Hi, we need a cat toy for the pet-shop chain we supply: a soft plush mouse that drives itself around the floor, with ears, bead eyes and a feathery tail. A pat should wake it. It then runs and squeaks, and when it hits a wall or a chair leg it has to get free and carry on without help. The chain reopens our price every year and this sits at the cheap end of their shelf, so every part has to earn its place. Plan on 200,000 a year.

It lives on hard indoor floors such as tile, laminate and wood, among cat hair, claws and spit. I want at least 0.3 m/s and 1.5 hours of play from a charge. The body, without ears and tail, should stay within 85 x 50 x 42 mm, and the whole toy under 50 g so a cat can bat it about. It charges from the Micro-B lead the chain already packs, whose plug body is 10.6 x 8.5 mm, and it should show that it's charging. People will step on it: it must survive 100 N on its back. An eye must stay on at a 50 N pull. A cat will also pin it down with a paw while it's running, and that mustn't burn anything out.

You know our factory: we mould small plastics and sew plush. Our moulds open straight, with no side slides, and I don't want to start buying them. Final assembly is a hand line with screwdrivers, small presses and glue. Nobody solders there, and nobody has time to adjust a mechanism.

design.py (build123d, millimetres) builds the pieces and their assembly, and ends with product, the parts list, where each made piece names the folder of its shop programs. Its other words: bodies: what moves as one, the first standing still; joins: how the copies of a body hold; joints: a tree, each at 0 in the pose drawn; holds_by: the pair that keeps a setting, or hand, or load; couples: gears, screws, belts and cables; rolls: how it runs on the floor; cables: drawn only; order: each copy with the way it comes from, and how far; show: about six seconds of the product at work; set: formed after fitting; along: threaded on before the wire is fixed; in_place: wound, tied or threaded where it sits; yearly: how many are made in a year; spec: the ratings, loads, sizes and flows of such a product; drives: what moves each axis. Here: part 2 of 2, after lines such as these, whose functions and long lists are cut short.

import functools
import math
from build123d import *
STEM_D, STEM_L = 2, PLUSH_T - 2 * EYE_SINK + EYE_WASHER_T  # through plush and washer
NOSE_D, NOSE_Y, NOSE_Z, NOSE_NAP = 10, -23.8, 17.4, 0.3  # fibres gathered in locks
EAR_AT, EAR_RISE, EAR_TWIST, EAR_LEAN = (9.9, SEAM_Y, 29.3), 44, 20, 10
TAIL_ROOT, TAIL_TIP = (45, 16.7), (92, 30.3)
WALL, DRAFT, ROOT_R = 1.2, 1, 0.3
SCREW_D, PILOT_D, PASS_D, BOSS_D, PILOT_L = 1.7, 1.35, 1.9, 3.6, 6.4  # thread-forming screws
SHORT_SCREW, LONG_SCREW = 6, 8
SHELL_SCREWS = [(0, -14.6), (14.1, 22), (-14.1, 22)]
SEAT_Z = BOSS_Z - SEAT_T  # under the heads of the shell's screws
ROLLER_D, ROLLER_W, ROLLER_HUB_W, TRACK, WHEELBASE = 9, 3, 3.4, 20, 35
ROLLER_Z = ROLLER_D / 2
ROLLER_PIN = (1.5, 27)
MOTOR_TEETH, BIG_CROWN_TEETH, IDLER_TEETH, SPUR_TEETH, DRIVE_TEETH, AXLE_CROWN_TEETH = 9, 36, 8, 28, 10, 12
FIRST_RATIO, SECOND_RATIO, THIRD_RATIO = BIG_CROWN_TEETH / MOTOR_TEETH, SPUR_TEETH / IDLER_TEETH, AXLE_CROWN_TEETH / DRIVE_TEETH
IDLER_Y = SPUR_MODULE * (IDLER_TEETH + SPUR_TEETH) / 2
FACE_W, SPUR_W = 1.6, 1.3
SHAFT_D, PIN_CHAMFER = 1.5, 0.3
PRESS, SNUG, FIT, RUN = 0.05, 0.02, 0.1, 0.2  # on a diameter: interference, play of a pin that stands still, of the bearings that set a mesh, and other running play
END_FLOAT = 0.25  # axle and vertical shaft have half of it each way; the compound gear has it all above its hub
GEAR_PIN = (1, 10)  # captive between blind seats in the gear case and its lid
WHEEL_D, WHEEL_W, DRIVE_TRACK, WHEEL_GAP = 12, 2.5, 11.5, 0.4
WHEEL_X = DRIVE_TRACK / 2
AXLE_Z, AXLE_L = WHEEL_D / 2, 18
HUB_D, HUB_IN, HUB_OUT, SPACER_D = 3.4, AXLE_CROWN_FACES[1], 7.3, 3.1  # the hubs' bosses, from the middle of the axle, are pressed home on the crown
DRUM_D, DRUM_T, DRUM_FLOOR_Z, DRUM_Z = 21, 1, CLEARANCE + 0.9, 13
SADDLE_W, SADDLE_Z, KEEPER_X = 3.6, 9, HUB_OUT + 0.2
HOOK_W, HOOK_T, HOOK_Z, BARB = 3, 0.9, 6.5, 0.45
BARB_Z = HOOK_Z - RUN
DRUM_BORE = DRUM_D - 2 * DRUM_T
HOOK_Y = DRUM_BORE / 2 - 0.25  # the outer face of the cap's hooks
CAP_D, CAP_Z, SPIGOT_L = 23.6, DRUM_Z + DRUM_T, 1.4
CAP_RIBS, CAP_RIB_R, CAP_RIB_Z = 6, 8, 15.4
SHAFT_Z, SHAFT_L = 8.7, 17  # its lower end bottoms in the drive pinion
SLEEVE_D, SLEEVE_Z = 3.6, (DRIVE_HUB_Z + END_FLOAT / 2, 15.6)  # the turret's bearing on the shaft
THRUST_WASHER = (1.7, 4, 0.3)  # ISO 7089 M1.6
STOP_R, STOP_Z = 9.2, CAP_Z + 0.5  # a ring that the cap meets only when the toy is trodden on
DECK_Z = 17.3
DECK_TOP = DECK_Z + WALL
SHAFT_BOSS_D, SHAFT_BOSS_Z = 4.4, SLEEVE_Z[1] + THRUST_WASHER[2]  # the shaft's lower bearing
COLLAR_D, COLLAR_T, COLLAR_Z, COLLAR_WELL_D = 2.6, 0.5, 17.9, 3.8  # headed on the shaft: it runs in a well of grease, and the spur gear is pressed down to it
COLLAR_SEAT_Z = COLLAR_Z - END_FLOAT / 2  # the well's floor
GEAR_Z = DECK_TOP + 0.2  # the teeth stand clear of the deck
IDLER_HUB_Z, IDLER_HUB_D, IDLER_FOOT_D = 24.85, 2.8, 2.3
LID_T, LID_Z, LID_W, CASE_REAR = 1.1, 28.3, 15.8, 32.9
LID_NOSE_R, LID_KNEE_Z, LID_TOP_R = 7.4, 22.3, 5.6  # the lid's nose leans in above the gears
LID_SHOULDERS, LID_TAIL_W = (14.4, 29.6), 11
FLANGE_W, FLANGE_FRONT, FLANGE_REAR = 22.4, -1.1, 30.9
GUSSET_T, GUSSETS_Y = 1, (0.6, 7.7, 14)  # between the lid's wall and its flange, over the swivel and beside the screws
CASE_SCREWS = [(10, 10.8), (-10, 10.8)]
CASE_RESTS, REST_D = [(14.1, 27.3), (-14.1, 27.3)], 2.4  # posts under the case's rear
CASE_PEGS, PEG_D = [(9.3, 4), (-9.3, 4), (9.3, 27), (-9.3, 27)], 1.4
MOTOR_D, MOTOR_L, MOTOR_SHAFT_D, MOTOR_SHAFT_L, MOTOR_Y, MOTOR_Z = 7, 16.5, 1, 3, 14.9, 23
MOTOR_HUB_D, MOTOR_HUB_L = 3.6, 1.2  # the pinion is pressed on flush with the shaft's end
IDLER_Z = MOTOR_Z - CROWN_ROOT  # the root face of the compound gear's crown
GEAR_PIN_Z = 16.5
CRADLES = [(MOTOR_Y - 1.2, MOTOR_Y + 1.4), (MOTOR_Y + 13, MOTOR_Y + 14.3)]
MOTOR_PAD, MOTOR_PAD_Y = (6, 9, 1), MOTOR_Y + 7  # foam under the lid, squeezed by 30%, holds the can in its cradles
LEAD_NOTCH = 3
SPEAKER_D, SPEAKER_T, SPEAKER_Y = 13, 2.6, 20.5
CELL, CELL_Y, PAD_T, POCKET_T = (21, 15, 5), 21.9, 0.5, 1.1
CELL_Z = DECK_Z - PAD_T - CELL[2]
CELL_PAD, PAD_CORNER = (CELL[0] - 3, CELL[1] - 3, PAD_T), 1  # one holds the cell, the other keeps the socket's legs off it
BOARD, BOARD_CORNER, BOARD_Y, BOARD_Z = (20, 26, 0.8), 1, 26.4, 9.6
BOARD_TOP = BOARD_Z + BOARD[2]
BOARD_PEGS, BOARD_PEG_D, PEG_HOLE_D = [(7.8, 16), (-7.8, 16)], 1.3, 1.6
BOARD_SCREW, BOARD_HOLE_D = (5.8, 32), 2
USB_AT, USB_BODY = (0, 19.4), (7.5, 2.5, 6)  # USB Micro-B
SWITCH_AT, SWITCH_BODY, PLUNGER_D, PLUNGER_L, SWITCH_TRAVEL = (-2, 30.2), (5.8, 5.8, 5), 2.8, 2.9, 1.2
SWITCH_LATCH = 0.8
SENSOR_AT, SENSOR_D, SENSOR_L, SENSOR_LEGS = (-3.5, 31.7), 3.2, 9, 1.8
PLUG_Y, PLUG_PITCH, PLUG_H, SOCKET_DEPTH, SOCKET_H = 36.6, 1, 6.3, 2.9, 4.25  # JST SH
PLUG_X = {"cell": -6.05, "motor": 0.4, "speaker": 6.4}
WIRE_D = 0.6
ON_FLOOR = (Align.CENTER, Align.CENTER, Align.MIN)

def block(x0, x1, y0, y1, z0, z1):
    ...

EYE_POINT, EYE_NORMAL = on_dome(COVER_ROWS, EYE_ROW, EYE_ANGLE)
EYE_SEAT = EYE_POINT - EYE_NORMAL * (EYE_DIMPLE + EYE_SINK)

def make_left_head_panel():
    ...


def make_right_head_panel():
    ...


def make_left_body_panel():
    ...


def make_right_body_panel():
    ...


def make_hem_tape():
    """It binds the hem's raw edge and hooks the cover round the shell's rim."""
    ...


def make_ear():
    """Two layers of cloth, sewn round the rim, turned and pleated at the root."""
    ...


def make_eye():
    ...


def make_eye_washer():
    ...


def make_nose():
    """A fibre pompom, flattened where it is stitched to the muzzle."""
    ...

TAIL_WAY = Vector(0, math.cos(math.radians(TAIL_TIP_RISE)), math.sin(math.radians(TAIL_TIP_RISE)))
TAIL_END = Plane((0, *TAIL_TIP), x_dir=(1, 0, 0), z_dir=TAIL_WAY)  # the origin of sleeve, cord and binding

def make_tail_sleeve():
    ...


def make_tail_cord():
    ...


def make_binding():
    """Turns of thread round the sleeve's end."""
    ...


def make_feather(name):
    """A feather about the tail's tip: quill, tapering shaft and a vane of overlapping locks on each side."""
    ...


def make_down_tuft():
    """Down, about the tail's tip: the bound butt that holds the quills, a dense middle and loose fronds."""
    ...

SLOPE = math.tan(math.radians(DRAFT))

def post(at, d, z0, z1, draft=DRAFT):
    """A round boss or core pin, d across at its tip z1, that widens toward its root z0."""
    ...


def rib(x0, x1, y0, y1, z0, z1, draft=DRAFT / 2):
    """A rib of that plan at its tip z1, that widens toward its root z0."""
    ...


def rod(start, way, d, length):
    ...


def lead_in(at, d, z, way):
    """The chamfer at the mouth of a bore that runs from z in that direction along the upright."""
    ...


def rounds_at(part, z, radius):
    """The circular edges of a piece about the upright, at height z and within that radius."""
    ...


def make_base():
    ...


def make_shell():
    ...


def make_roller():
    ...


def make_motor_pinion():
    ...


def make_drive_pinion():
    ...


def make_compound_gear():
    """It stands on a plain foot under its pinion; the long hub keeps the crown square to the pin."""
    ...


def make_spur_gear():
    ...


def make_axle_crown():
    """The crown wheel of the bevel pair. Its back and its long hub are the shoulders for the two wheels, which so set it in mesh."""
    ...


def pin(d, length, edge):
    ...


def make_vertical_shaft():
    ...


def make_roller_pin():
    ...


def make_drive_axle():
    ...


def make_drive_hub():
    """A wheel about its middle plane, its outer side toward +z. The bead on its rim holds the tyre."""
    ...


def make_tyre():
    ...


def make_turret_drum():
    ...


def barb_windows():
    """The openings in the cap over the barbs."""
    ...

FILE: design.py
def make_turret_cap():
    tip, reach, spigot_z = BARB_Z - 1.8, DRUM_BORE / 2 + BARB - 0.05, DRUM_Z - SPIGOT_L
    with BuildPart() as cap:
        add(post((0, 0), CAP_D, DRUM_Z, CAP_Z, 0))
        # spigot in the drum, broken at the hooks
        add(post((0, 0), DRUM_BORE - FIT - 2 * SPIGOT_L * SLOPE, DRUM_Z, spigot_z))
        add([post((0, 0), DRUM_BORE - 2.2, DRUM_Z, spigot_z, 0), block(-HOOK_W / 2 - 1.2, HOOK_W / 2 + 1.2, -CAP_D, CAP_D, 0, DRUM_Z)], mode=Mode.SUBTRACT)
        # keepers over the axle
        add([rib(side * KEEPER_X, side * (AXLE_L / 2 + 0.1), -0.7, 0.7, DRUM_Z, AXLE_Z + (SHAFT_D + FIT) / 2) for side in (1, -1)])
        with BuildSketch(Plane.YZ):
            Polygon((HOOK_Y - HOOK_T - 0.15, DRUM_Z), (HOOK_Y - HOOK_T, tip), (HOOK_Y - 0.1, tip), (reach, BARB_Z - 0.5), (reach, BARB_Z), (HOOK_Y, BARB_Z), (HOOK_Y, DRUM_Z), align=None)
            mirror(about=Plane.YZ)
        extrude(amount=HOOK_W / 2, both=True)
        roots = cap.edges().filter_by_position(Axis.Z, DRUM_Z - 0.01, DRUM_Z + 0.01)
        fillet(roots.filter_by(lambda e: not e.is_closed and abs(e.center().X) < HOOK_W / 2 + 0.1), ROOT_R)
        add(barb_windows(), mode=Mode.SUBTRACT)
        # sleeve on the shaft, and the ribs that carry the nose's weight from it to the keepers
        add([post((0, 0), SLEEVE_D, DRUM_Z, SLEEVE_Z[0], 0), post((0, 0), SLEEVE_D, CAP_Z, SLEEVE_Z[1], 0)])
        fillet(rounds_at(cap, DRUM_Z, SLEEVE_D), ROOT_R)
        with BuildPart(mode=Mode.PRIVATE) as stay:
            with BuildSketch(Plane.XZ):
                Polygon((0, CAP_Z), (CAP_RIB_R, CAP_Z), (CAP_RIB_R, CAP_Z + 0.4), (CAP_RIB_R / 2, CAP_RIB_Z), (0, CAP_RIB_Z), align=None)
            extrude(amount=DRUM_T / 2, both=True)
        with PolarLocations(0, CAP_RIBS):
            add(stay.part)
        add(rib(-HUB_OUT - 0.5, HUB_OUT + 0.5, -WALL / 2, WALL / 2, DRUM_Z, WHEEL_D + WHEEL_GAP))
        add([post((0, 0), SHAFT_D + FIT, *SLEEVE_Z, 0), lead_in((0, 0), SHAFT_D - FIT, SLEEVE_Z[1], -1)], mode=Mode.SUBTRACT)
    return cap.part


def make_thrust_washer():
    with BuildPart() as washer:
        Cylinder(THRUST_WASHER[1] / 2, THRUST_WASHER[2], align=ON_FLOOR)
        Cylinder(THRUST_WASHER[0] / 2, THRUST_WASHER[2], align=ON_FLOOR, mode=Mode.SUBTRACT)
    return washer.part


# ---------------------------------------------------------------- gear case


def lid_plan(z, inset, nose=LID_NOSE_R):
    """Round over the spur gear, widening to the motor, and narrow again behind it."""
    r, half, tail, rear = nose - inset, LID_W / 2 - inset, LID_TAIL_W / 2 - inset / 2, CASE_REAR - inset
    lean = math.atan2(half - r, LID_SHOULDERS[0])
    side = [(r * math.cos(lean), -r * math.sin(lean)), (half, LID_SHOULDERS[0]), (half, LID_SHOULDERS[1] - inset / 3), (tail, rear)]
    corners = [(x, y, z) for x, y in side] + [(-x, y, z) for x, y in side[::-1]]
    return Wire([*(Edge.make_line(a, b) for a, b in zip(corners, corners[1:])), Edge.make_three_point_arc(corners[-1], (0, -r, z), corners[0])])


def lid_body(inset, top):
    nose = LID_NOSE_R + (LID_TOP_R - LID_NOSE_R) * (top - LID_KNEE_Z) / (LID_Z - LID_KNEE_Z)
    return Solid.make_loft([lid_plan(z, inset + (z - DECK_TOP) * SLOPE, r) for z, r in ((DECK_TOP, LID_NOSE_R), (LID_KNEE_Z, LID_NOSE_R), (top, nose))], ruled=True)


def flange_plan(z):
    with BuildSketch(Plane.XY.offset(z)) as plan:
        add(Face(lid_plan(0, -0.3)))
        with Locations((0, (FLANGE_FRONT + FLANGE_REAR) / 2)):
            RectangleRounded(FLANGE_W, FLANGE_REAR - FLANGE_FRONT, 1.5)
        with Locations(*CASE_SCREWS):
            Circle(2.3)
    return plan.sketch


def motor_room():
    """The motor's can in its cradles, and the room for its pinion."""
    return [rod((0, MOTOR_Y, MOTOR_Z), (0, 1, 0), MOTOR_D + 0.04, MOTOR_L), rod((0, MOTOR_Y, MOTOR_Z), (0, -1, 0), MOTOR_HUB_D + 0.8, 2)]


def make_gear_case():
    cell_front, cell_rear, cell_side = CELL_Y - CELL[1] / 2 - 0.2, CELL_Y + CELL[1] / 2 + 0.2, CELL[0] / 2 + 0.2
    web_z, pocket_z = DECK_Z - WALL, CELL_Z + 1.5
    rest_x, rest_y = CASE_RESTS[0]
    with BuildPart() as case:
        extrude(flange_plan(DECK_Z), amount=WALL)
        add(block(-cell_side - POCKET_T - 0.1, cell_side + POCKET_T + 0.1, CASE_SCREWS[0][1], cell_rear + 0.1, DECK_Z, DECK_TOP))
        add(block(-rest_x - 0.8, rest_x + 0.8, rest_y - 2.5, rest_y + 1.5, DECK_Z, DECK_TOP))
        # stop ring over the turret with its spokes and the web inside its front half, bearing of the shaft, seat of the gear pin
        add(post((0, 0), 2 * STOP_R + WALL, DECK_Z, STOP_Z) - post((0, 0), 2 * STOP_R - WALL - 0.1, STOP_Z, DECK_Z))
        add([rib(-WALL / 2, WALL / 2, 0, STOP_R, DECK_Z, web_z).rotate(Axis.Z, turn) for turn in (0, *range(90, 271, 45))])
        add(post((0, 0), 2 * STOP_R, DECK_Z, web_z, 0) & block(-CAP_D, CAP_D, -CAP_D, FLANGE_FRONT + WALL, CAP_Z, DECK_Z) - post((0, 0), 2 * LID_NOSE_R - 2, DECK_Z, CAP_Z, 0))
        add([post((0, 0), SHAFT_BOSS_D, DECK_Z, SHAFT_BOSS_Z), post((0, IDLER_Y), 3.2, DECK_Z, GEAR_PIN_Z - 1)])
        # pocket of the cell: its end walls keep the shell's bosses off the pouch, and its two feet hold the board on its pegs
        add([rib(-cell_side - POCKET_T / 2, cell_side + POCKET_T / 2, cell_front - WALL, cell_front, DECK_Z, pocket_z), rib(-6, 6, cell_rear, cell_rear + WALL, DECK_Z, pocket_z + 1)])
        add(rib(BOARD_SCREW[0] - 2.5, BOARD_SCREW[0] + 2.5, cell_rear + 0.05, cell_rear + WALL, DECK_Z, CELL_Z + 0.1))  # guards the pouch from the screw's head
        for side in (1, -1):
            add(rib(side * cell_side, side * (cell_side + POCKET_T), cell_front - 0.8, cell_rear, DECK_Z, CELL_Z))
            add(rib(side * (BOARD_PEGS[0][0] - 3), side * (BOARD_PEGS[0][0] + 1), cell_front - WALL + 0.03, cell_front - 0.03, pocket_z + 0.5, BOARD_TOP))
        add([rib(-MOTOR_D / 2 - 1.3, MOTOR_D / 2 + 1.3, y0, y1, DECK_TOP, MOTOR_Z - 0.1) for y0, y1 in CRADLES])
        add(motor_room(), mode=Mode.SUBTRACT)
        add([post(at, PEG_D, DECK_TOP, DECK_TOP + WALL + 0.3, 0) for at in CASE_PEGS])
        chamfer(case.edges().filter_by_position(Axis.Z, DECK_TOP + WALL + 0.29, DECK_TOP + WALL + 0.31).filter_by(lambda e: e.is_closed), 0.3)
        add([post((0, 0), COLLAR_WELL_D, DECK_TOP, COLLAR_SEAT_Z), post((0, 0), SHAFT_D + FIT, SHAFT_BOSS_Z, COLLAR_SEAT_Z, 0), lead_in((0, 0), SHAFT_D - FIT, COLLAR_SEAT_Z, -1)], mode=Mode.SUBTRACT)
        add([post((0, IDLER_Y), GEAR_PIN[0] + SNUG, DECK_TOP, GEAR_PIN_Z, 0), lead_in((0, IDLER_Y), GEAR_PIN[0] - 0.3, DECK_TOP, -1)], mode=Mode.SUBTRACT)
        add([post(at, PASS_D, DECK_Z, DECK_TOP, 0) for at in CASE_SCREWS], mode=Mode.SUBTRACT)
    return case.part


def lid_room():
    return lid_body(LID_T - 0.05, LID_Z - LID_T)


def lead_notch():
    return rib(-LEAD_NOTCH / 2, LEAD_NOTCH / 2, CASE_REAR - 2, CASE_REAR + 1, DECK_TOP, MOTOR_Z + LEAD_NOTCH / 2, DRAFT)


def gusset(y):
    """A pair of gussets, as one tapered plate across the lid."""
    plan = lambda half, t, z: Wire.make_polygon([(-half, y - t / 2, z), (half, y - t / 2, z), (half, y + t / 2, z), (-half, y + t / 2, z)])
    return Solid.make_loft([plan(FLANGE_W / 2 - 0.2, GUSSET_T + 0.2, DECK_TOP + WALL - 0.2), plan(LID_TOP_R - 0.3, GUSSET_T, LID_Z - LID_T - 0.2)], ruled=True)


def make_gear_case_lid():
    ceiling, half = LID_Z - LID_T, LID_W / 2 - LID_T + 0.1
    with BuildPart() as lid:
        add(lid_body(0, LID_Z))
        extrude(flange_plan(DECK_TOP), amount=WALL)
        add([gusset(y) for y in GUSSETS_Y])
        add([lid_room(), lead_notch()], mode=Mode.SUBTRACT)
        add([rib(-half, half, y0, y1, ceiling, MOTOR_Z + 0.1) for y0, y1 in CRADLES])
        add(motor_room(), mode=Mode.SUBTRACT)
        # upper bearings of the vertical shaft and the gear pin
        for at, d, bore, z, top in (((0, 0), BOSS_D, SHAFT_D + FIT, MOTOR_Z, SHAFT_Z + SHAFT_L), ((0, IDLER_Y), IDLER_HUB_D, GEAR_PIN[0] + SNUG, IDLER_HUB_Z + END_FLOAT, GEAR_PIN_Z + GEAR_PIN[1])):
            add(post(at, d, ceiling, z))
            add([post(at, bore, z, top + 0.3, 0), lead_in(at, bore, z, 1)], mode=Mode.SUBTRACT)
        # seat of the speaker, open where its leads leave
        add(post((0, SPEAKER_Y), SPEAKER_D + 2.3, LID_Z, LID_Z + 1.6, 0))
        add([post((0, SPEAKER_Y), SPEAKER_D + RUN, LID_Z, LID_Z + 1.6, 0), block(-LEAD_NOTCH / 2, LEAD_NOTCH / 2, SPEAKER_Y, CASE_REAR, LID_Z, LID_Z + 2)], mode=Mode.SUBTRACT)
        add([post(at, d, DECK_TOP, DECK_TOP + WALL, 0) for places, d in ((CASE_SCREWS, PASS_D), (CASE_PEGS, PEG_D + FIT)) for at in places], mode=Mode.SUBTRACT)
    return lid.part


# ---------------------------------------------------------------- electrics and bought parts

BOARD_PLACE = Location((0, BOARD_Y, BOARD_TOP), (0, 180, 0))  # upside down


def on_board(at):
    """A place of the product on the board's own face."""
    return -at[0], at[1] - BOARD_Y


def make_board():
    with BuildPart() as board:
        with BuildSketch():
            RectangleRounded(BOARD[0], BOARD[1], BOARD_CORNER)
            with Locations(*map(on_board, BOARD_PEGS)):
                Circle(PEG_HOLE_D / 2, mode=Mode.SUBTRACT)
            with Locations(on_board(BOARD_SCREW)):
                Circle(BOARD_HOLE_D / 2, mode=Mode.SUBTRACT)
        extrude(amount=BOARD[2])
    return board.part


def make_motor():
    with BuildPart() as motor:
        Cylinder(MOTOR_D / 2, MOTOR_L, align=(Align.CENTER, Align.CENTER, Align.MAX))
        chamfer(motor.edges().filter_by(GeomType.CIRCLE), 0.2)
        add(post((0, 0), MOTOR_SHAFT_D + 0.04, 0, 2 - MOTOR_L, 0), mode=Mode.SUBTRACT)
    return motor.part


def make_motor_shaft():
    with BuildPart() as shaft:
        add(post((0, 0), MOTOR_SHAFT_D, 2.1 - MOTOR_L, MOTOR_SHAFT_L, 0))
    return shaft.part


def make_cell():
    with BuildPart() as cell:
        Box(*CELL, align=ON_FLOOR)
        fillet(cell.edges().filter_by(Axis.X), 1.2)
    return cell.part


def foam_pad(length, width, thickness):
    with BuildPart() as pad:
        with BuildSketch():
            RectangleRounded(length, width, PAD_CORNER)
        extrude(amount=thickness)
    return pad.part


def make_cell_pad():
    return foam_pad(*CELL_PAD)


def make_motor_pad():
    return foam_pad(*MOTOR_PAD)


def make_speaker():
    with BuildPart() as speaker:
        Cylinder(SPEAKER_D / 2, SPEAKER_T, align=ON_FLOOR)
        with BuildSketch(Plane.XY.offset(SPEAKER_T)):
            Circle(SPEAKER_D / 2 - 0.8)
            Circle(SPEAKER_D / 5, mode=Mode.SUBTRACT)
        extrude(amount=-0.6, mode=Mode.SUBTRACT)
    return speaker.part


def make_usb_socket():
    """USB Micro-B, upright; the mouth takes the 6.9 x 1.8 plug."""
    with BuildPart() as socket:  # without its contacts and the three legs through the board
        with BuildSketch():
            Rectangle(*USB_BODY[:2])
        extrude(amount=USB_BODY[2])
        chamfer(socket.edges().filter_by(Axis.Z).group_by(Axis.Y)[0], 0.9)
        with BuildSketch(Plane.XY.offset(USB_BODY[2])) as mouth:
            Rectangle(6.9, 1.85)
            chamfer(mouth.vertices().group_by(Axis.Y)[0], 0.7)
            with Locations((0, 0.35)):
                Rectangle(5, 0.6, mode=Mode.SUBTRACT)
        extrude(amount=-3.5, mode=Mode.SUBTRACT)
    return socket.part


def make_switch():
    with BuildPart() as switch:
        Box(*SWITCH_BODY, align=ON_FLOOR)
        add(post((0, 0), PLUNGER_D + 0.1, 1, SWITCH_BODY[2], 0), mode=Mode.SUBTRACT)
    return switch.part


def make_switch_plunger():
    with BuildPart() as plunger:
        add(post((0, 0), PLUNGER_D, 1 + SWITCH_TRAVEL, SWITCH_BODY[2] + PLUNGER_L, 0))
        fillet(plunger.edges().sort_by(Axis.Z)[-1], 0.4)
    return plunger.part


def make_vibration_switch():
    """A coil round a pin in a can; it lies on its side, with two bent legs at one end."""
    with BuildPart() as sensor:
        add(rod((-SENSOR_L / 2, 0, SENSOR_D / 2), (1, 0, 0), SENSOR_D, SENSOR_L))
        for y in (SENSOR_LEGS / 2, -SENSOR_LEGS / 2):
            add([block(SENSOR_L / 2, SENSOR_L / 2 + 0.5, y - 0.2, y + 0.2, 0, SENSOR_D / 2 + 0.2), block(SENSOR_L / 2, SENSOR_L / 2 + 1.6, y - 0.2, y + 0.2, 0, 0.4)])
    return sensor.part


def plug_body(ways, play):
    """The part of a JST SH plug that enters the socket, with its key."""
    half = ways * PLUG_PITCH / 2 + 0.5 + play
    return [block(-half, half, -0.9 - play, 0.7 + play, 1.2, SOCKET_H), block(-half, 0.5 - half + 2 * play, 0, 1.1 + play, 1.2, SOCKET_H)]


def make_socket(ways):
    with BuildPart() as socket:
        Box(ways * PLUG_PITCH + 2, SOCKET_DEPTH, SOCKET_H, align=ON_FLOOR)
        add(plug_body(ways, -0.02), mode=Mode.SUBTRACT)
    return socket.part


def make_plug(ways):
    with BuildPart() as plug:
        add(plug_body(ways, 0))
        add(block(-ways * PLUG_PITCH / 2 - 1, ways * PLUG_PITCH / 2 + 1, -1.2, 1.2, SOCKET_H, PLUG_H))
    return plug.part


def make_screw(length):
    with BuildPart() as screw:
        Cylinder(1.6, 1.4, align=ON_FLOOR)
        fillet(screw.edges().sort_by(Axis.Z)[-1], 0.55)
        add([post((0, 0), SCREW_D, 0, 1.4 - length, 0), Solid.make_cone(SCREW_D / 2, 0.15, 1.4, Plane((0, 0, 1.4 - length), z_dir=(0, 0, -1)))])
        with Locations((0, 0, 1.4)):
            Box(1.8, 0.4, 1.4, mode=Mode.SUBTRACT)
            Box(0.4, 1.8, 1.4, mode=Mode.SUBTRACT)
    return screw.part


# ---------------------------------------------------------------- assembly


def sided(vector, side):
    return Vector(side * vector.X, vector.Y, vector.Z)


def facing(at, way, x_dir=None):
    return Plane(at, x_dir=x_dir, z_dir=way).location


def ear_place(side):
    return Pos(side * EAR_AT[0], *EAR_AT[1:]) * Rot(EAR_LEAN, side * (90 - EAR_RISE), -side * EAR_TWIST)


SIDES, UP, DOWN = (1, -1), (0, 0, 1), (0, 0, -1)

if __name__ == "__main__":
    ear, eye, eye_washer, tyre, roller = make_ear(), make_eye(), make_eye_washer(), make_tyre(), make_roller()
    drive_hub, short_screw, long_screw = make_drive_hub(), make_screw(SHORT_SCREW), make_screw(LONG_SCREW)
    socket, plug, cell_pad, tail_tip = make_socket(2), make_plug(2), make_cell_pad(), Pos(0, *TAIL_TIP)
    assembly = Compound(children=[
        Pos(0, 0, 0) * make_base(),  # Base-1
        Pos(0, 0, 0) * make_shell(),  # Shell-1
        Pos(0, 0, 0) * make_left_head_panel(),  # Left head panel-1
        Pos(0, 0, 0) * make_right_head_panel(),  # Right head panel-1
        Pos(0, 0, 0) * make_left_body_panel(),  # Left body panel-1
        Pos(0, 0, 0) * make_right_body_panel(),  # Right body panel-1
        Pos(0, 0, 0) * make_hem_tape(),  # Hem tape-1
        *[ear_place(side) * ear for side in SIDES],  # Ear
        *[facing(sided(EYE_SEAT, side), sided(EYE_NORMAL, side)) * eye for side in SIDES],  # Eye
        *[facing(sided(EYE_SEAT - EYE_NORMAL * STEM_L, side), sided(EYE_NORMAL, side)) * eye_washer for side in SIDES],  # Eye washer
        Pos(0, NOSE_Y, NOSE_Z) * make_nose(),  # Nose-1
        TAIL_END.location * make_tail_sleeve(),  # Tail sleeve-1
        TAIL_END.location * make_tail_cord(),  # Tail cord-1
        TAIL_END.location * make_binding(),  # Binding-1
        tail_tip * make_down_tuft(),  # Down tuft-1
        tail_tip * make_feather("tan"),  # Tan feather-1
        tail_tip * make_feather("brown"),  # Brown feather-1
        tail_tip * make_feather("grey"),  # Grey feather-1
        tail_tip * make_feather("green"),  # Green feather-1
        *[facing((side * TRACK / 2, WHEELBASE, ROLLER_Z), (1, 0, 0)) * roller for side in SIDES],  # Roller
        facing((-ROLLER_PIN[1] / 2, WHEELBASE, ROLLER_Z), (1, 0, 0)) * make_roller_pin(),  # Roller pin-1
        Pos(0, 0, 0) * make_turret_drum(),  # Turret drum-1
        Pos(0, 0, 0) * make_turret_cap(),  # Turret cap-1
        Pos(0, 0, SLEEVE_Z[1]) * make_thrust_washer(),  # Thrust washer-1
        facing((-AXLE_L / 2, 0, AXLE_Z), (1, 0, 0)) * make_drive_axle(),  # Drive axle-1
        facing((0, 0, AXLE_Z), (-1, 0, 0), UP) * Rot(0, 0, 180 / AXLE_CROWN_TEETH) * make_axle_crown(),  # Axle crown-1
        *[facing((-side * WHEEL_X, 0, AXLE_Z), (-side, 0, 0)) * drive_hub for side in SIDES],  # Drive hub
        *[facing((-side * WHEEL_X, 0, AXLE_Z), (1, 0, 0), UP) * tyre for side in SIDES],  # Tyre
        Pos(0, 0, AXLE_Z) * make_drive_pinion(),  # Drive pinion-1
        Pos(0, 0, SHAFT_Z) * make_vertical_shaft(),  # Vertical shaft-1
        Pos(0, 0, GEAR_Z) * Rot(0, 0, 180 / SPUR_TEETH) * make_spur_gear(),  # Spur gear-1
        Pos(0, IDLER_Y, IDLER_Z) * Rot(0, 0, 90) * make_compound_gear(),  # Compound gear-1
        Pos(0, IDLER_Y, GEAR_PIN_Z) * pin(*GEAR_PIN, GEAR_PIN[0] / 10),  # Gear pin-1
        facing((0, MOTOR_Y - MOTOR_SHAFT_L + FACE_W, MOTOR_Z), (0, 1, 0), DOWN) * make_motor_pinion(),  # Motor pinion-1
        facing((0, MOTOR_Y, MOTOR_Z), (0, -1, 0)) * make_motor(),  # Motor-1
        facing((0, MOTOR_Y, MOTOR_Z), (0, -1, 0)) * make_motor_shaft(),  # Motor shaft-1
        Pos(0, 0, 0) * make_gear_case(),  # Gear case-1
        Pos(0, 0, 0) * make_gear_case_lid(),  # Gear case lid-1
        Pos(0, SPEAKER_Y, LID_Z) * make_speaker(),  # Speaker-1
        Pos(0, CELL_Y, CELL_Z) * make_cell(),  # Cell-1
        *[Pos(0, CELL_Y, z - PAD_T) * cell_pad for z in (DECK_Z, CELL_Z)],  # Cell pad
        Pos(0, MOTOR_PAD_Y, LID_Z - LID_T - MOTOR_PAD[2]) * make_motor_pad(),  # Motor pad-1
        BOARD_PLACE * make_board(),  # Board-1
        Pos(*USB_AT, BOARD_Z) * Rot(0, 180, 0) * make_usb_socket(),  # USB socket-1
        Pos(*SWITCH_AT, BOARD_Z) * Rot(0, 180, 0) * make_switch(),  # Switch-1
        Pos(*SWITCH_AT, BOARD_Z) * Rot(0, 180, 0) * make_switch_plunger(),  # Switch plunger-1
        Pos(*SENSOR_AT, BOARD_TOP) * make_vibration_switch(),  # Vibration switch-1
        Pos(PLUG_X["cell"], PLUG_Y, BOARD_TOP) * make_socket(3),  # Cell socket-1
        Pos(PLUG_X["cell"], PLUG_Y, BOARD_TOP) * make_plug(3),  # Cell plug-1
        *[Pos(PLUG_X[lead], PLUG_Y, BOARD_TOP) * socket for lead in ("motor", "speaker")],  # Lead socket
        *[Pos(PLUG_X[lead], PLUG_Y, BOARD_TOP) * plug for lead in ("motor", "speaker")],  # Lead plug
        *[facing((*at, SEAT_Z), DOWN) * long_screw for at in SHELL_SCREWS],  # Shell screw
        Pos(*BOARD_SCREW, BOARD_TOP) * short_screw,  # Board screw-1
        *[Pos(*at, DECK_TOP + WALL) * long_screw for at in CASE_SCREWS],  # Case screw
    ])


def made(folder, material, finish):
    return {"folder": folder, "material": material, "finish": finish}


def bought(name, material, finish, grams):
    return {"bought": name, "material": material, "finish": finish, "grams": grams}


def lead(plug, way_points, finishes):
    """A lead of 30 AWG wires side by side, from its part through a loop of slack and down into its plug."""
    way_points = [*way_points, ((PLUG_X[plug], PLUG_Y, BOARD_TOP + PLUG_H), DOWN)]
    return [{"d": WIRE_D, "finish": f"{finish} plastic", "through": [["frame", (x + (way - (len(finishes) - 1) / 2) * PLUG_PITCH, y, z), heading] for (x, y, z), heading in way_points]}
            for way, finish in enumerate(finishes)]


PLUSH, NAP, IVORY, NATURAL = "#a35a1c fabric", "#6b4636 fabric", "#e6e0d2 plastic", "white plastic"
ACETAL, STEEL = "acetal (POM)", "cold-heading steel C10C"
MOTOR = "coreless DC motor 0716, 7 x 16.5 mm, 3.7 V 0.5 W, 30 ohm winding, 9000 rpm, knurled shaft 1 x 3 mm, with leads"
SWITCH = "self-locking push switch 5.8 x 5.8 x 8 mm, surface mount, 30 V 1 A"
PLUME = "bound bunch of washed and dyed feathers with down, 75 mm"
MOTOR_RATED, MOTOR_STALL, MOTOR_RPM, MESH = 0.00006, 0.00035, 9000, 0.88  # N m, and the efficiency of one gear stage
SHAFT_RATIO = FIRST_RATIO * SECOND_RATIO
BACK = (0, 1, 0)
PANELS = ["Left head panel-1", "Right head panel-1", "Left body panel-1", "Right body panel-1"]
PLUME_PARTS = ["Down tuft-1", "Tan feather-1", "Brown feather-1", "Grey feather-1", "Green feather-1"]

product = {
    "name": "Motorised plush mouse cat toy",
    "yearly": 200000,
    "pieces": {
        "Base": made("base", "ABS", IVORY),
        "Shell": made("shell", "ABS", IVORY),
        "Left head panel": made("left_head_panel", "fabric", PLUSH),
        "Right head panel": made("right_head_panel", "fabric", PLUSH),
        "Left body panel": made("left_body_panel", "fabric", PLUSH),
        "Right body panel": made("right_body_panel", "fabric", PLUSH),
        "Hem tape": bought("polyester twill tape 8 mm", "fabric", PLUSH, 0.3),
        "Ear": made("ear", "fabric", NAP),
        "Eye": {**made("eye", "ABS", "black gloss plastic"), "set": True},
        "Eye washer": made("eye_washer", "PA6", NATURAL),
        "Nose": bought("fibre pompom 10 mm", "fabric", "#46241a fabric", 0.1),
        "Tail sleeve": made("tail_sleeve", "fabric", "#85604b fabric"),
        "Tail cord": bought("braided polyester cord 4 mm, stiff", "fabric", "white fabric", 0.4),
        "Binding": bought("polyester thread 0.8 mm", "fabric", "#75564a fabric", 0.03),
        "Down tuft": bought(PLUME, "felt", "#a6b03c felt", 0.15),
        "Tan feather": bought(PLUME, "felt", "#cf9f6c felt", 0.08),
        "Brown feather": bought(PLUME, "felt", "#946444 felt", 0.05),
        "Grey feather": bought(PLUME, "felt", "#4c4e4e felt", 0.04),
        "Green feather": bought(PLUME, "felt", "#b0a65a felt", 0.04),
        "Roller": made("roller", ACETAL, NATURAL),
        "Roller pin": made("roller_pin", STEEL, "nickel steel"),
        "Turret drum": made("turret_drum", ACETAL, NATURAL),
        "Turret cap": made("turret_cap", ACETAL, NATURAL),
        "Thrust washer": bought("plain washer 1.7 x 4 x 0.3 mm, stainless steel", "stainless steel 304", "steel", 0.025),
        "Drive axle": made("drive_axle", STEEL, "nickel steel"),
        "Axle crown": made("axle_crown", ACETAL, NATURAL),

        "Drive hub": made("drive_hub", ACETAL, NATURAL),
        "Tyre": made("tyre", "rubber NR", "dark grey rubber"),
        "Drive pinion": made("drive_pinion", "PA6", "#efe6c8 plastic"),
        "Vertical shaft": made("vertical_shaft", STEEL, "nickel steel"),
        "Spur gear": made("spur_gear", ACETAL, NATURAL),
        "Compound gear": made("compound_gear", "PA6", "#efe6c8 plastic"),
        "Gear pin": {"bought": "ISO2338 1x10"},
        "Motor pinion": made("motor_pinion", "PA6", "#efe6c8 plastic"),
        "Motor": bought(MOTOR, "steel", "nickel steel", 3),
        "Motor shaft": bought(MOTOR, "steel", "steel", 0.1),
        "Gear case": made("gear_case", "ABS", IVORY),
        "Gear case lid": made("gear_case_lid", "ABS", IVORY),
        "Speaker": bought("speaker 13 mm, 32 ohm 0.25 W, with leads", "steel", "black plastic", 1.0),
        "Cell": bought("lithium polymer cell, 3.7 V 100 mAh, 5 x 15 x 21 mm with its protection circuit and 10k thermistor", "aluminium", "aluminium", 3.2),
        "Cell pad": made("cell_pad", "foam", "black foam"),
        "Motor pad": made("motor_pad", "foam", "black foam"),
        "Board": made("board", "FR4", "green"),
        "USB socket": bought("USB Micro-B socket, upright, 5 V 1.8 A", "steel", "nickel steel", 0.3),
        "Switch": bought(SWITCH, "PA6", "black plastic", 0.35),
        "Switch plunger": bought(SWITCH, "PA6", NATURAL, 0.05),
        "Vibration switch": bought("spring vibration switch, soft grade, 3.2 x 9 mm, 12 V 20 mA", "brass", "#1c1c1c plastic", 0.2),
        "Cell socket": bought("JST SH socket BM03B, 3 ways, 1 A", "PA6", NATURAL, 0.08),
        "Cell plug": bought("JST SH plug SHR-03V, 3 ways, 1 A", "PA6", NATURAL, 0.05),
        "Lead socket": bought("JST SH socket BM02B, 2 ways, 1 A", "PA6", NATURAL, 0.06),
        "Lead plug": bought("JST SH plug SHR-02V, 2 ways, 1 A", "PA6", NATURAL, 0.04),
        "Shell screw": {"bought": "TAPPING 1.7x8"},
        "Board screw": {"bought": "TAPPING 1.7x6"},
        "Case screw": {"bought": "TAPPING 1.7x8"},
    },
    "bodies": {
        "frame": ["Base-1"],
        "turret": ["Turret drum-1", "Turret cap-1"],
        "axle": ["Drive axle-1", "Axle crown-1", "Drive hub-1", "Drive hub-2", "Tyre-1", "Tyre-2"],
        "shaft": ["Vertical shaft-1", "Drive pinion-1", "Spur gear-1"],
        "compound": ["Compound gear-1"],
        "rotor": ["Motor shaft-1", "Motor pinion-1"],
        "left roller": ["Roller-1"],
        "right roller": ["Roller-2"],
        "plunger": ["Switch plunger-1"],
    },
    "joins": [
        *([PANELS[a], PANELS[b], "sew"] for a, b in ((0, 1), (2, 3), (0, 2), (1, 3))),
        # The hem is glued round the shell's rim and by its tape up the inside, and squeezed between the rim and the base's ledge.
        *([panel, "Shell-1", "glue"] for panel in PANELS),
        *([panel, "Hem tape-1", "sew"] for panel in PANELS), ["Hem tape-1", "Shell-1", "glue"],
        # The roots of ears and tail pass into the seams and are stitched through; they are drawn butted to the plush
        *([f"Ear-{k + 1}", panel, "sew"] for k in (0, 1) for panel in PANELS[k::2]),
        *([f"Eye-{k}", f"Eye washer-{k}", "stake"] for k in (1, 2)),
        *(["Nose-1", panel, "sew"] for panel in PANELS[:2]),
        *(["Tail sleeve-1", panel, "sew"] for panel in PANELS[2:]),
        ["Tail cord-1", "Tail sleeve-1", "sew"], ["Down tuft-1", "Tail sleeve-1", "glue"], ["Binding-1", "Tail sleeve-1", "tie"],
        ["Turret cap-1", "Turret drum-1", "snap"],
        ["Axle crown-1", "Drive axle-1", "press"], ["Drive hub-1", "Drive axle-1", "press"], ["Drive hub-2", "Drive axle-1", "press"],
        ["Tyre-1", "Drive hub-1", "press"], ["Tyre-2", "Drive hub-2", "press"],
        ["Drive pinion-1", "Vertical shaft-1", "press"], ["Spur gear-1", "Vertical shaft-1", "press"],
        ["Motor pinion-1", "Motor shaft-1", "press"],
        ["Speaker-1", "Gear case lid-1", "glue"],
        ["Cell pad-1", "Gear case-1", "glue"], ["Cell-1", "Cell pad-1", "glue"], ["Cell pad-2", "Cell-1", "glue"], ["Motor pad-1", "Gear case lid-1", "glue"],
        *([part, "Board-1", "solder"] for part in ("USB socket-1", "Switch-1", "Vibration switch-1", "Cell socket-1", "Lead socket-1", "Lead socket-2")),
        ["Cell plug-1", "Cell socket-1", "press"], ["Lead plug-1", "Lead socket-1", "press"], ["Lead plug-2", "Lead socket-2", "press"],
    ],
    # Shaft, turret and axle form a differential: the turret swivels freely on the shaft, and the axle turns by the angle between the two.
    "joints": [
        {"name": "vertical shaft", "type": "hinge", "on": "frame", "moves": "shaft", "at": [0, 0, DECK_Z], "axis": UP},
        {"name": "swivel", "type": "hinge", "on": "shaft", "moves": "turret", "at": [0, 0, DECK_Z], "axis": UP},
        {"name": "drive axle", "type": "hinge", "on": "turret", "moves": "axle", "at": [0, 0, AXLE_Z], "axis": [1, 0, 0]},
        {"name": "compound gear", "type": "hinge", "on": "frame", "moves": "compound", "at": [0, IDLER_Y, IDLER_Z], "axis": UP},
        {"name": "motor", "type": "hinge", "on": "frame", "moves": "rotor", "at": [0, MOTOR_Y, MOTOR_Z], "axis": BACK},
        {"name": "left roller", "type": "hinge", "on": "frame", "moves": "left roller", "at": [TRACK / 2, WHEELBASE, ROLLER_Z], "axis": [1, 0, 0]},
        {"name": "right roller", "type": "hinge", "on": "frame", "moves": "right roller", "at": [-TRACK / 2, WHEELBASE, ROLLER_Z], "axis": [1, 0, 0]},
        {"name": "switch", "type": "slide", "on": "frame", "moves": "plunger", "at": [*SWITCH_AT, BOARD_Z - SWITCH_BODY[2]], "axis": UP, "range": [0, SWITCH_TRAVEL], "holds_by": ["Switch plunger-1", "Switch-1"]},
    ],
    "couples": [
        {"follows": "drive axle", "drive": "swivel", "ratio": -1 / THIRD_RATIO, "between": ["Axle crown-1", "Drive pinion-1"]},
        {"follows": "compound gear", "drive": "vertical shaft", "ratio": -SECOND_RATIO, "between": ["Compound gear-1", "Spur gear-1"]},
        {"follows": "motor", "drive": "compound gear", "ratio": FIRST_RATIO, "between": ["Motor pinion-1", "Compound gear-1"]},
    ],
    # One motor feeds both axes through the shaft: the wheels roll at 0.34 m/s while the body is free, and the turret swings when it is blocked.
    "drives": [
        {"joint": "vertical shaft", "by": ["Motor-1", "Motor shaft-1"], "rated": MOTOR_RATED * SHAFT_RATIO * MESH ** 2, "peak": MOTOR_STALL * SHAFT_RATIO * MESH ** 2, "speed": 6 * MOTOR_RPM / SHAFT_RATIO},
    ],
    "rolls": {"along": [0, -1, 0], "wheels": [["drive axle", "Tyre-1", "Tyre-2"], ["left roller", "Roller-1"], ["right roller", "Roller-2"]], "driven_by": "drive axle"},
    # Rails. VBUS: 5 V, 0.11 A from the USB socket to the charger. VBAT: 3.7 V from the cell, 0.2 A at most, by the three-wire lead (with its thermistor) to the charger and the switch.
    # VCC: VBAT behind the switch, which so cuts every load. Motor: VCC and transistor Q1 (5 A) with flyback diode D1, by the two-wire lead on J3; 0.03 A running, 0.12 A stalled.
    # Speaker: VCC and transistor Q2, by the two-wire lead on J4; 0.05 A. Vibration switch: on the board, to the controller's wake pin. No brake, encoder or stop button.
    "cables": [
        *lead("motor", [((0, MOTOR_Y + MOTOR_L, MOTOR_Z), BACK), ((0, CASE_REAR + 0.6, MOTOR_Z), BACK), ((0, 36.4, 24), (0, 1, 0.2)), ((0.1, 38.9, 22), (0, 0, -1)),
                        ((0.3, 37.6, 19.4), (0, -0.6, -0.8))], ("red", "blue")),
        *lead("speaker", [((0, SPEAKER_Y + SPEAKER_D / 2, LID_Z + 0.8), BACK), ((0.3, CASE_REAR, LID_Z + 0.9), (0.2, 1, 0)), ((2.6, 36.2, 27.4), (0.5, 0.5, -0.7)),
                          ((4.6, 35.8, 23.8), (0.3, -0.4, -0.9)), ((5.6, 35.2, 20.4), (0.2, 0.3, -0.9))], ("yellow", "yellow")),
        *lead("cell", [((-8.6, CELL_Y + CELL[1] / 2, CELL_Z + 3.5), BACK), ((-8.8, 32.6, 18), UP), ((-8.2, 32.8, 22.4), (0.1, 0, 1)), ((-7.2, 34.8, 24.6), (0.2, 1, 0)),
                       ((-6.4, PLUG_Y + 0.3, 22.4), (0.1, 0, -1))], ("red", "black", "white")),
    ],
    "order": [
        {"put": ["Base-1"]},
        {"group": "rollers", "steps": [{"put": ["Roller pin-1"]}, {"put": ["Roller-1"], "from": [1, 0, 0], "travel": 8}, {"put": ["Roller-2"], "from": [-1, 0, 0], "travel": 8}]},
        {"put": ["@rollers"], "from": UP, "travel": 20},
        {"group": "board", "steps": [
            {"put": ["Board-1"]},
            {"put": ["USB socket-1"], "from": DOWN, "travel": 5},
            {"put": ["Switch-1", "Switch plunger-1"], "from": DOWN, "travel": 5},
            {"put": ["Vibration switch-1", "Cell socket-1", "Lead socket-1", "Lead socket-2"], "from": UP, "travel": 5}]},
        {"put": ["@board"], "from": UP, "travel": 20},
        {"put": ["Board screw-1"], "from": UP, "travel": 10},
        {"group": "wheel set", "steps": [
            {"put": ["Drive axle-1"]},
            {"put": ["Axle crown-1"], "from": [1, 0, 0], "travel": 15},
            {"put": ["Drive hub-1"], "from": [-1, 0, 0], "travel": 8},
            {"put": ["Drive hub-2"], "from": [1, 0, 0], "travel": 8},
            {"put": ["Tyre-1"], "from": [-1, 0, 0], "travel": 8},
            {"put": ["Tyre-2"], "from": [1, 0, 0], "travel": 8}]},
        {"group": "drum", "steps": [{"put": ["Turret drum-1"]}, {"put": ["@wheel set"], "from": UP, "travel": 15}]},
        {"group": "shaft", "steps": [{"put": ["Vertical shaft-1"]}, {"put": ["Spur gear-1"], "from": UP, "travel": 9}]},
        {"group": "motor", "steps": [{"put": ["Motor-1", "Motor shaft-1"]}, {"put": ["Motor pinion-1"], "from": [0, -1, 0], "travel": 6}]},
        {"group": "lid", "steps": [{"put": ["Gear case lid-1"]}, {"put": ["Motor pad-1"], "from": DOWN, "travel": 10}]},
        # The drive pinion is pressed home while both ends of the shaft are bare, the upper one on the anvil; the drum goes on after it.
        {"group": "drive unit", "steps": [
            {"put": ["Gear case-1"]},
            {"put": ["Gear pin-1"], "from": UP, "travel": 10},
            {"put": ["@shaft"], "from": UP, "travel": 20},
            *({"put": [piece], "from": DOWN, "travel": 14} for piece in ("Thrust washer-1", "Turret cap-1", "Drive pinion-1", "@drum", "Cell pad-1", "Cell-1", "Cell pad-2")),
            {"put": ["Compound gear-1"], "from": UP, "travel": 10},
            {"put": ["@motor"], "from": UP, "travel": 10},
            {"put": ["@lid"], "from": UP, "travel": 10},
            {"put": ["Speaker-1"], "from": UP, "travel": 5}]},
        {"put": ["@drive unit"], "from": UP, "travel": 20},
        {"put": ["Case screw-1", "Case screw-2"], "from": UP, "travel": 18},
        {"put": ["Cell plug-1", "Lead plug-1", "Lead plug-2"], "from": UP, "travel": 20},
        *({"group": f"cheek {k + 1}", "steps": [
            {"put": [PANELS[k]]},
            {"put": [f"Eye-{k + 1}"], "from": sided(EYE_NORMAL, side), "travel": 8},
            {"put": [f"Eye washer-{k + 1}"], "from": -sided(EYE_NORMAL, side), "travel": 5}]} for k, side in enumerate(SIDES)),
        {"group": "tail", "steps": [{"put": ["Tail cord-1"]}, {"put": ["Tail sleeve-1"], "along": "Tail cord-1"}]},
        {"group": "upper", "steps": [
            {"put": ["Shell-1"]},
            {"put": ["Hem tape-1"], "from": DOWN, "travel": 8},
            {"put": [PANELS[2]], "from": [1, 0.5, 0], "travel": 30},
            {"put": [PANELS[3]], "from": [-1, 0.5, 0], "travel": 30},
            {"put": ["@cheek 1"], "from": [1, -0.6, 0], "travel": 30},
            {"put": ["@cheek 2"], "from": [-1, -0.6, 0], "travel": 30},
            {"put": ["Ear-1"], "from": [1, 0, 0.8], "travel": 15},
            {"put": ["Ear-2"], "from": [-1, 0, 0.8], "travel": 15},
            {"put": ["Nose-1"], "from": [0, -1, 0], "travel": 10},
            {"put": ["@tail"], "from": BACK, "travel": 10}]},
        {"put": ["@upper"], "from": UP, "travel": 35},
        {"put": ["Shell screw-1", "Shell screw-2", "Shell screw-3"], "from": DOWN, "travel": 12},
        {"put": PLUME_PARTS, "from": TAIL_WAY, "travel": 10},
        {"put": ["Binding-1"], "in_place": "wound"},
    ],
    "show": [
        {"move": {"switch": SWITCH_TRAVEL}, "seconds": 0.3},
        {"move": {"switch": SWITCH_LATCH}, "seconds": 0.2},
        {"light": True, "seconds": 0.3},
        {"move": {"vertical shaft": 2592, "swivel": -2592}, "seconds": 2},
        {"move": {"vertical shaft": 2952}, "seconds": 1.2},
        {"move": {"vertical shaft": 5544, "swivel": -5184}, "seconds": 2},
    ],
    "spec": {"grams": 40, "volts": 3.7, "watts": 0.2, "run_hours": 1.5,
             "loads": [{"on": "Shell-1", "newtons": 100, "way": DOWN}, {"on": "Eye-1", "newtons": 50, "way": EYE_NORMAL}]},
}
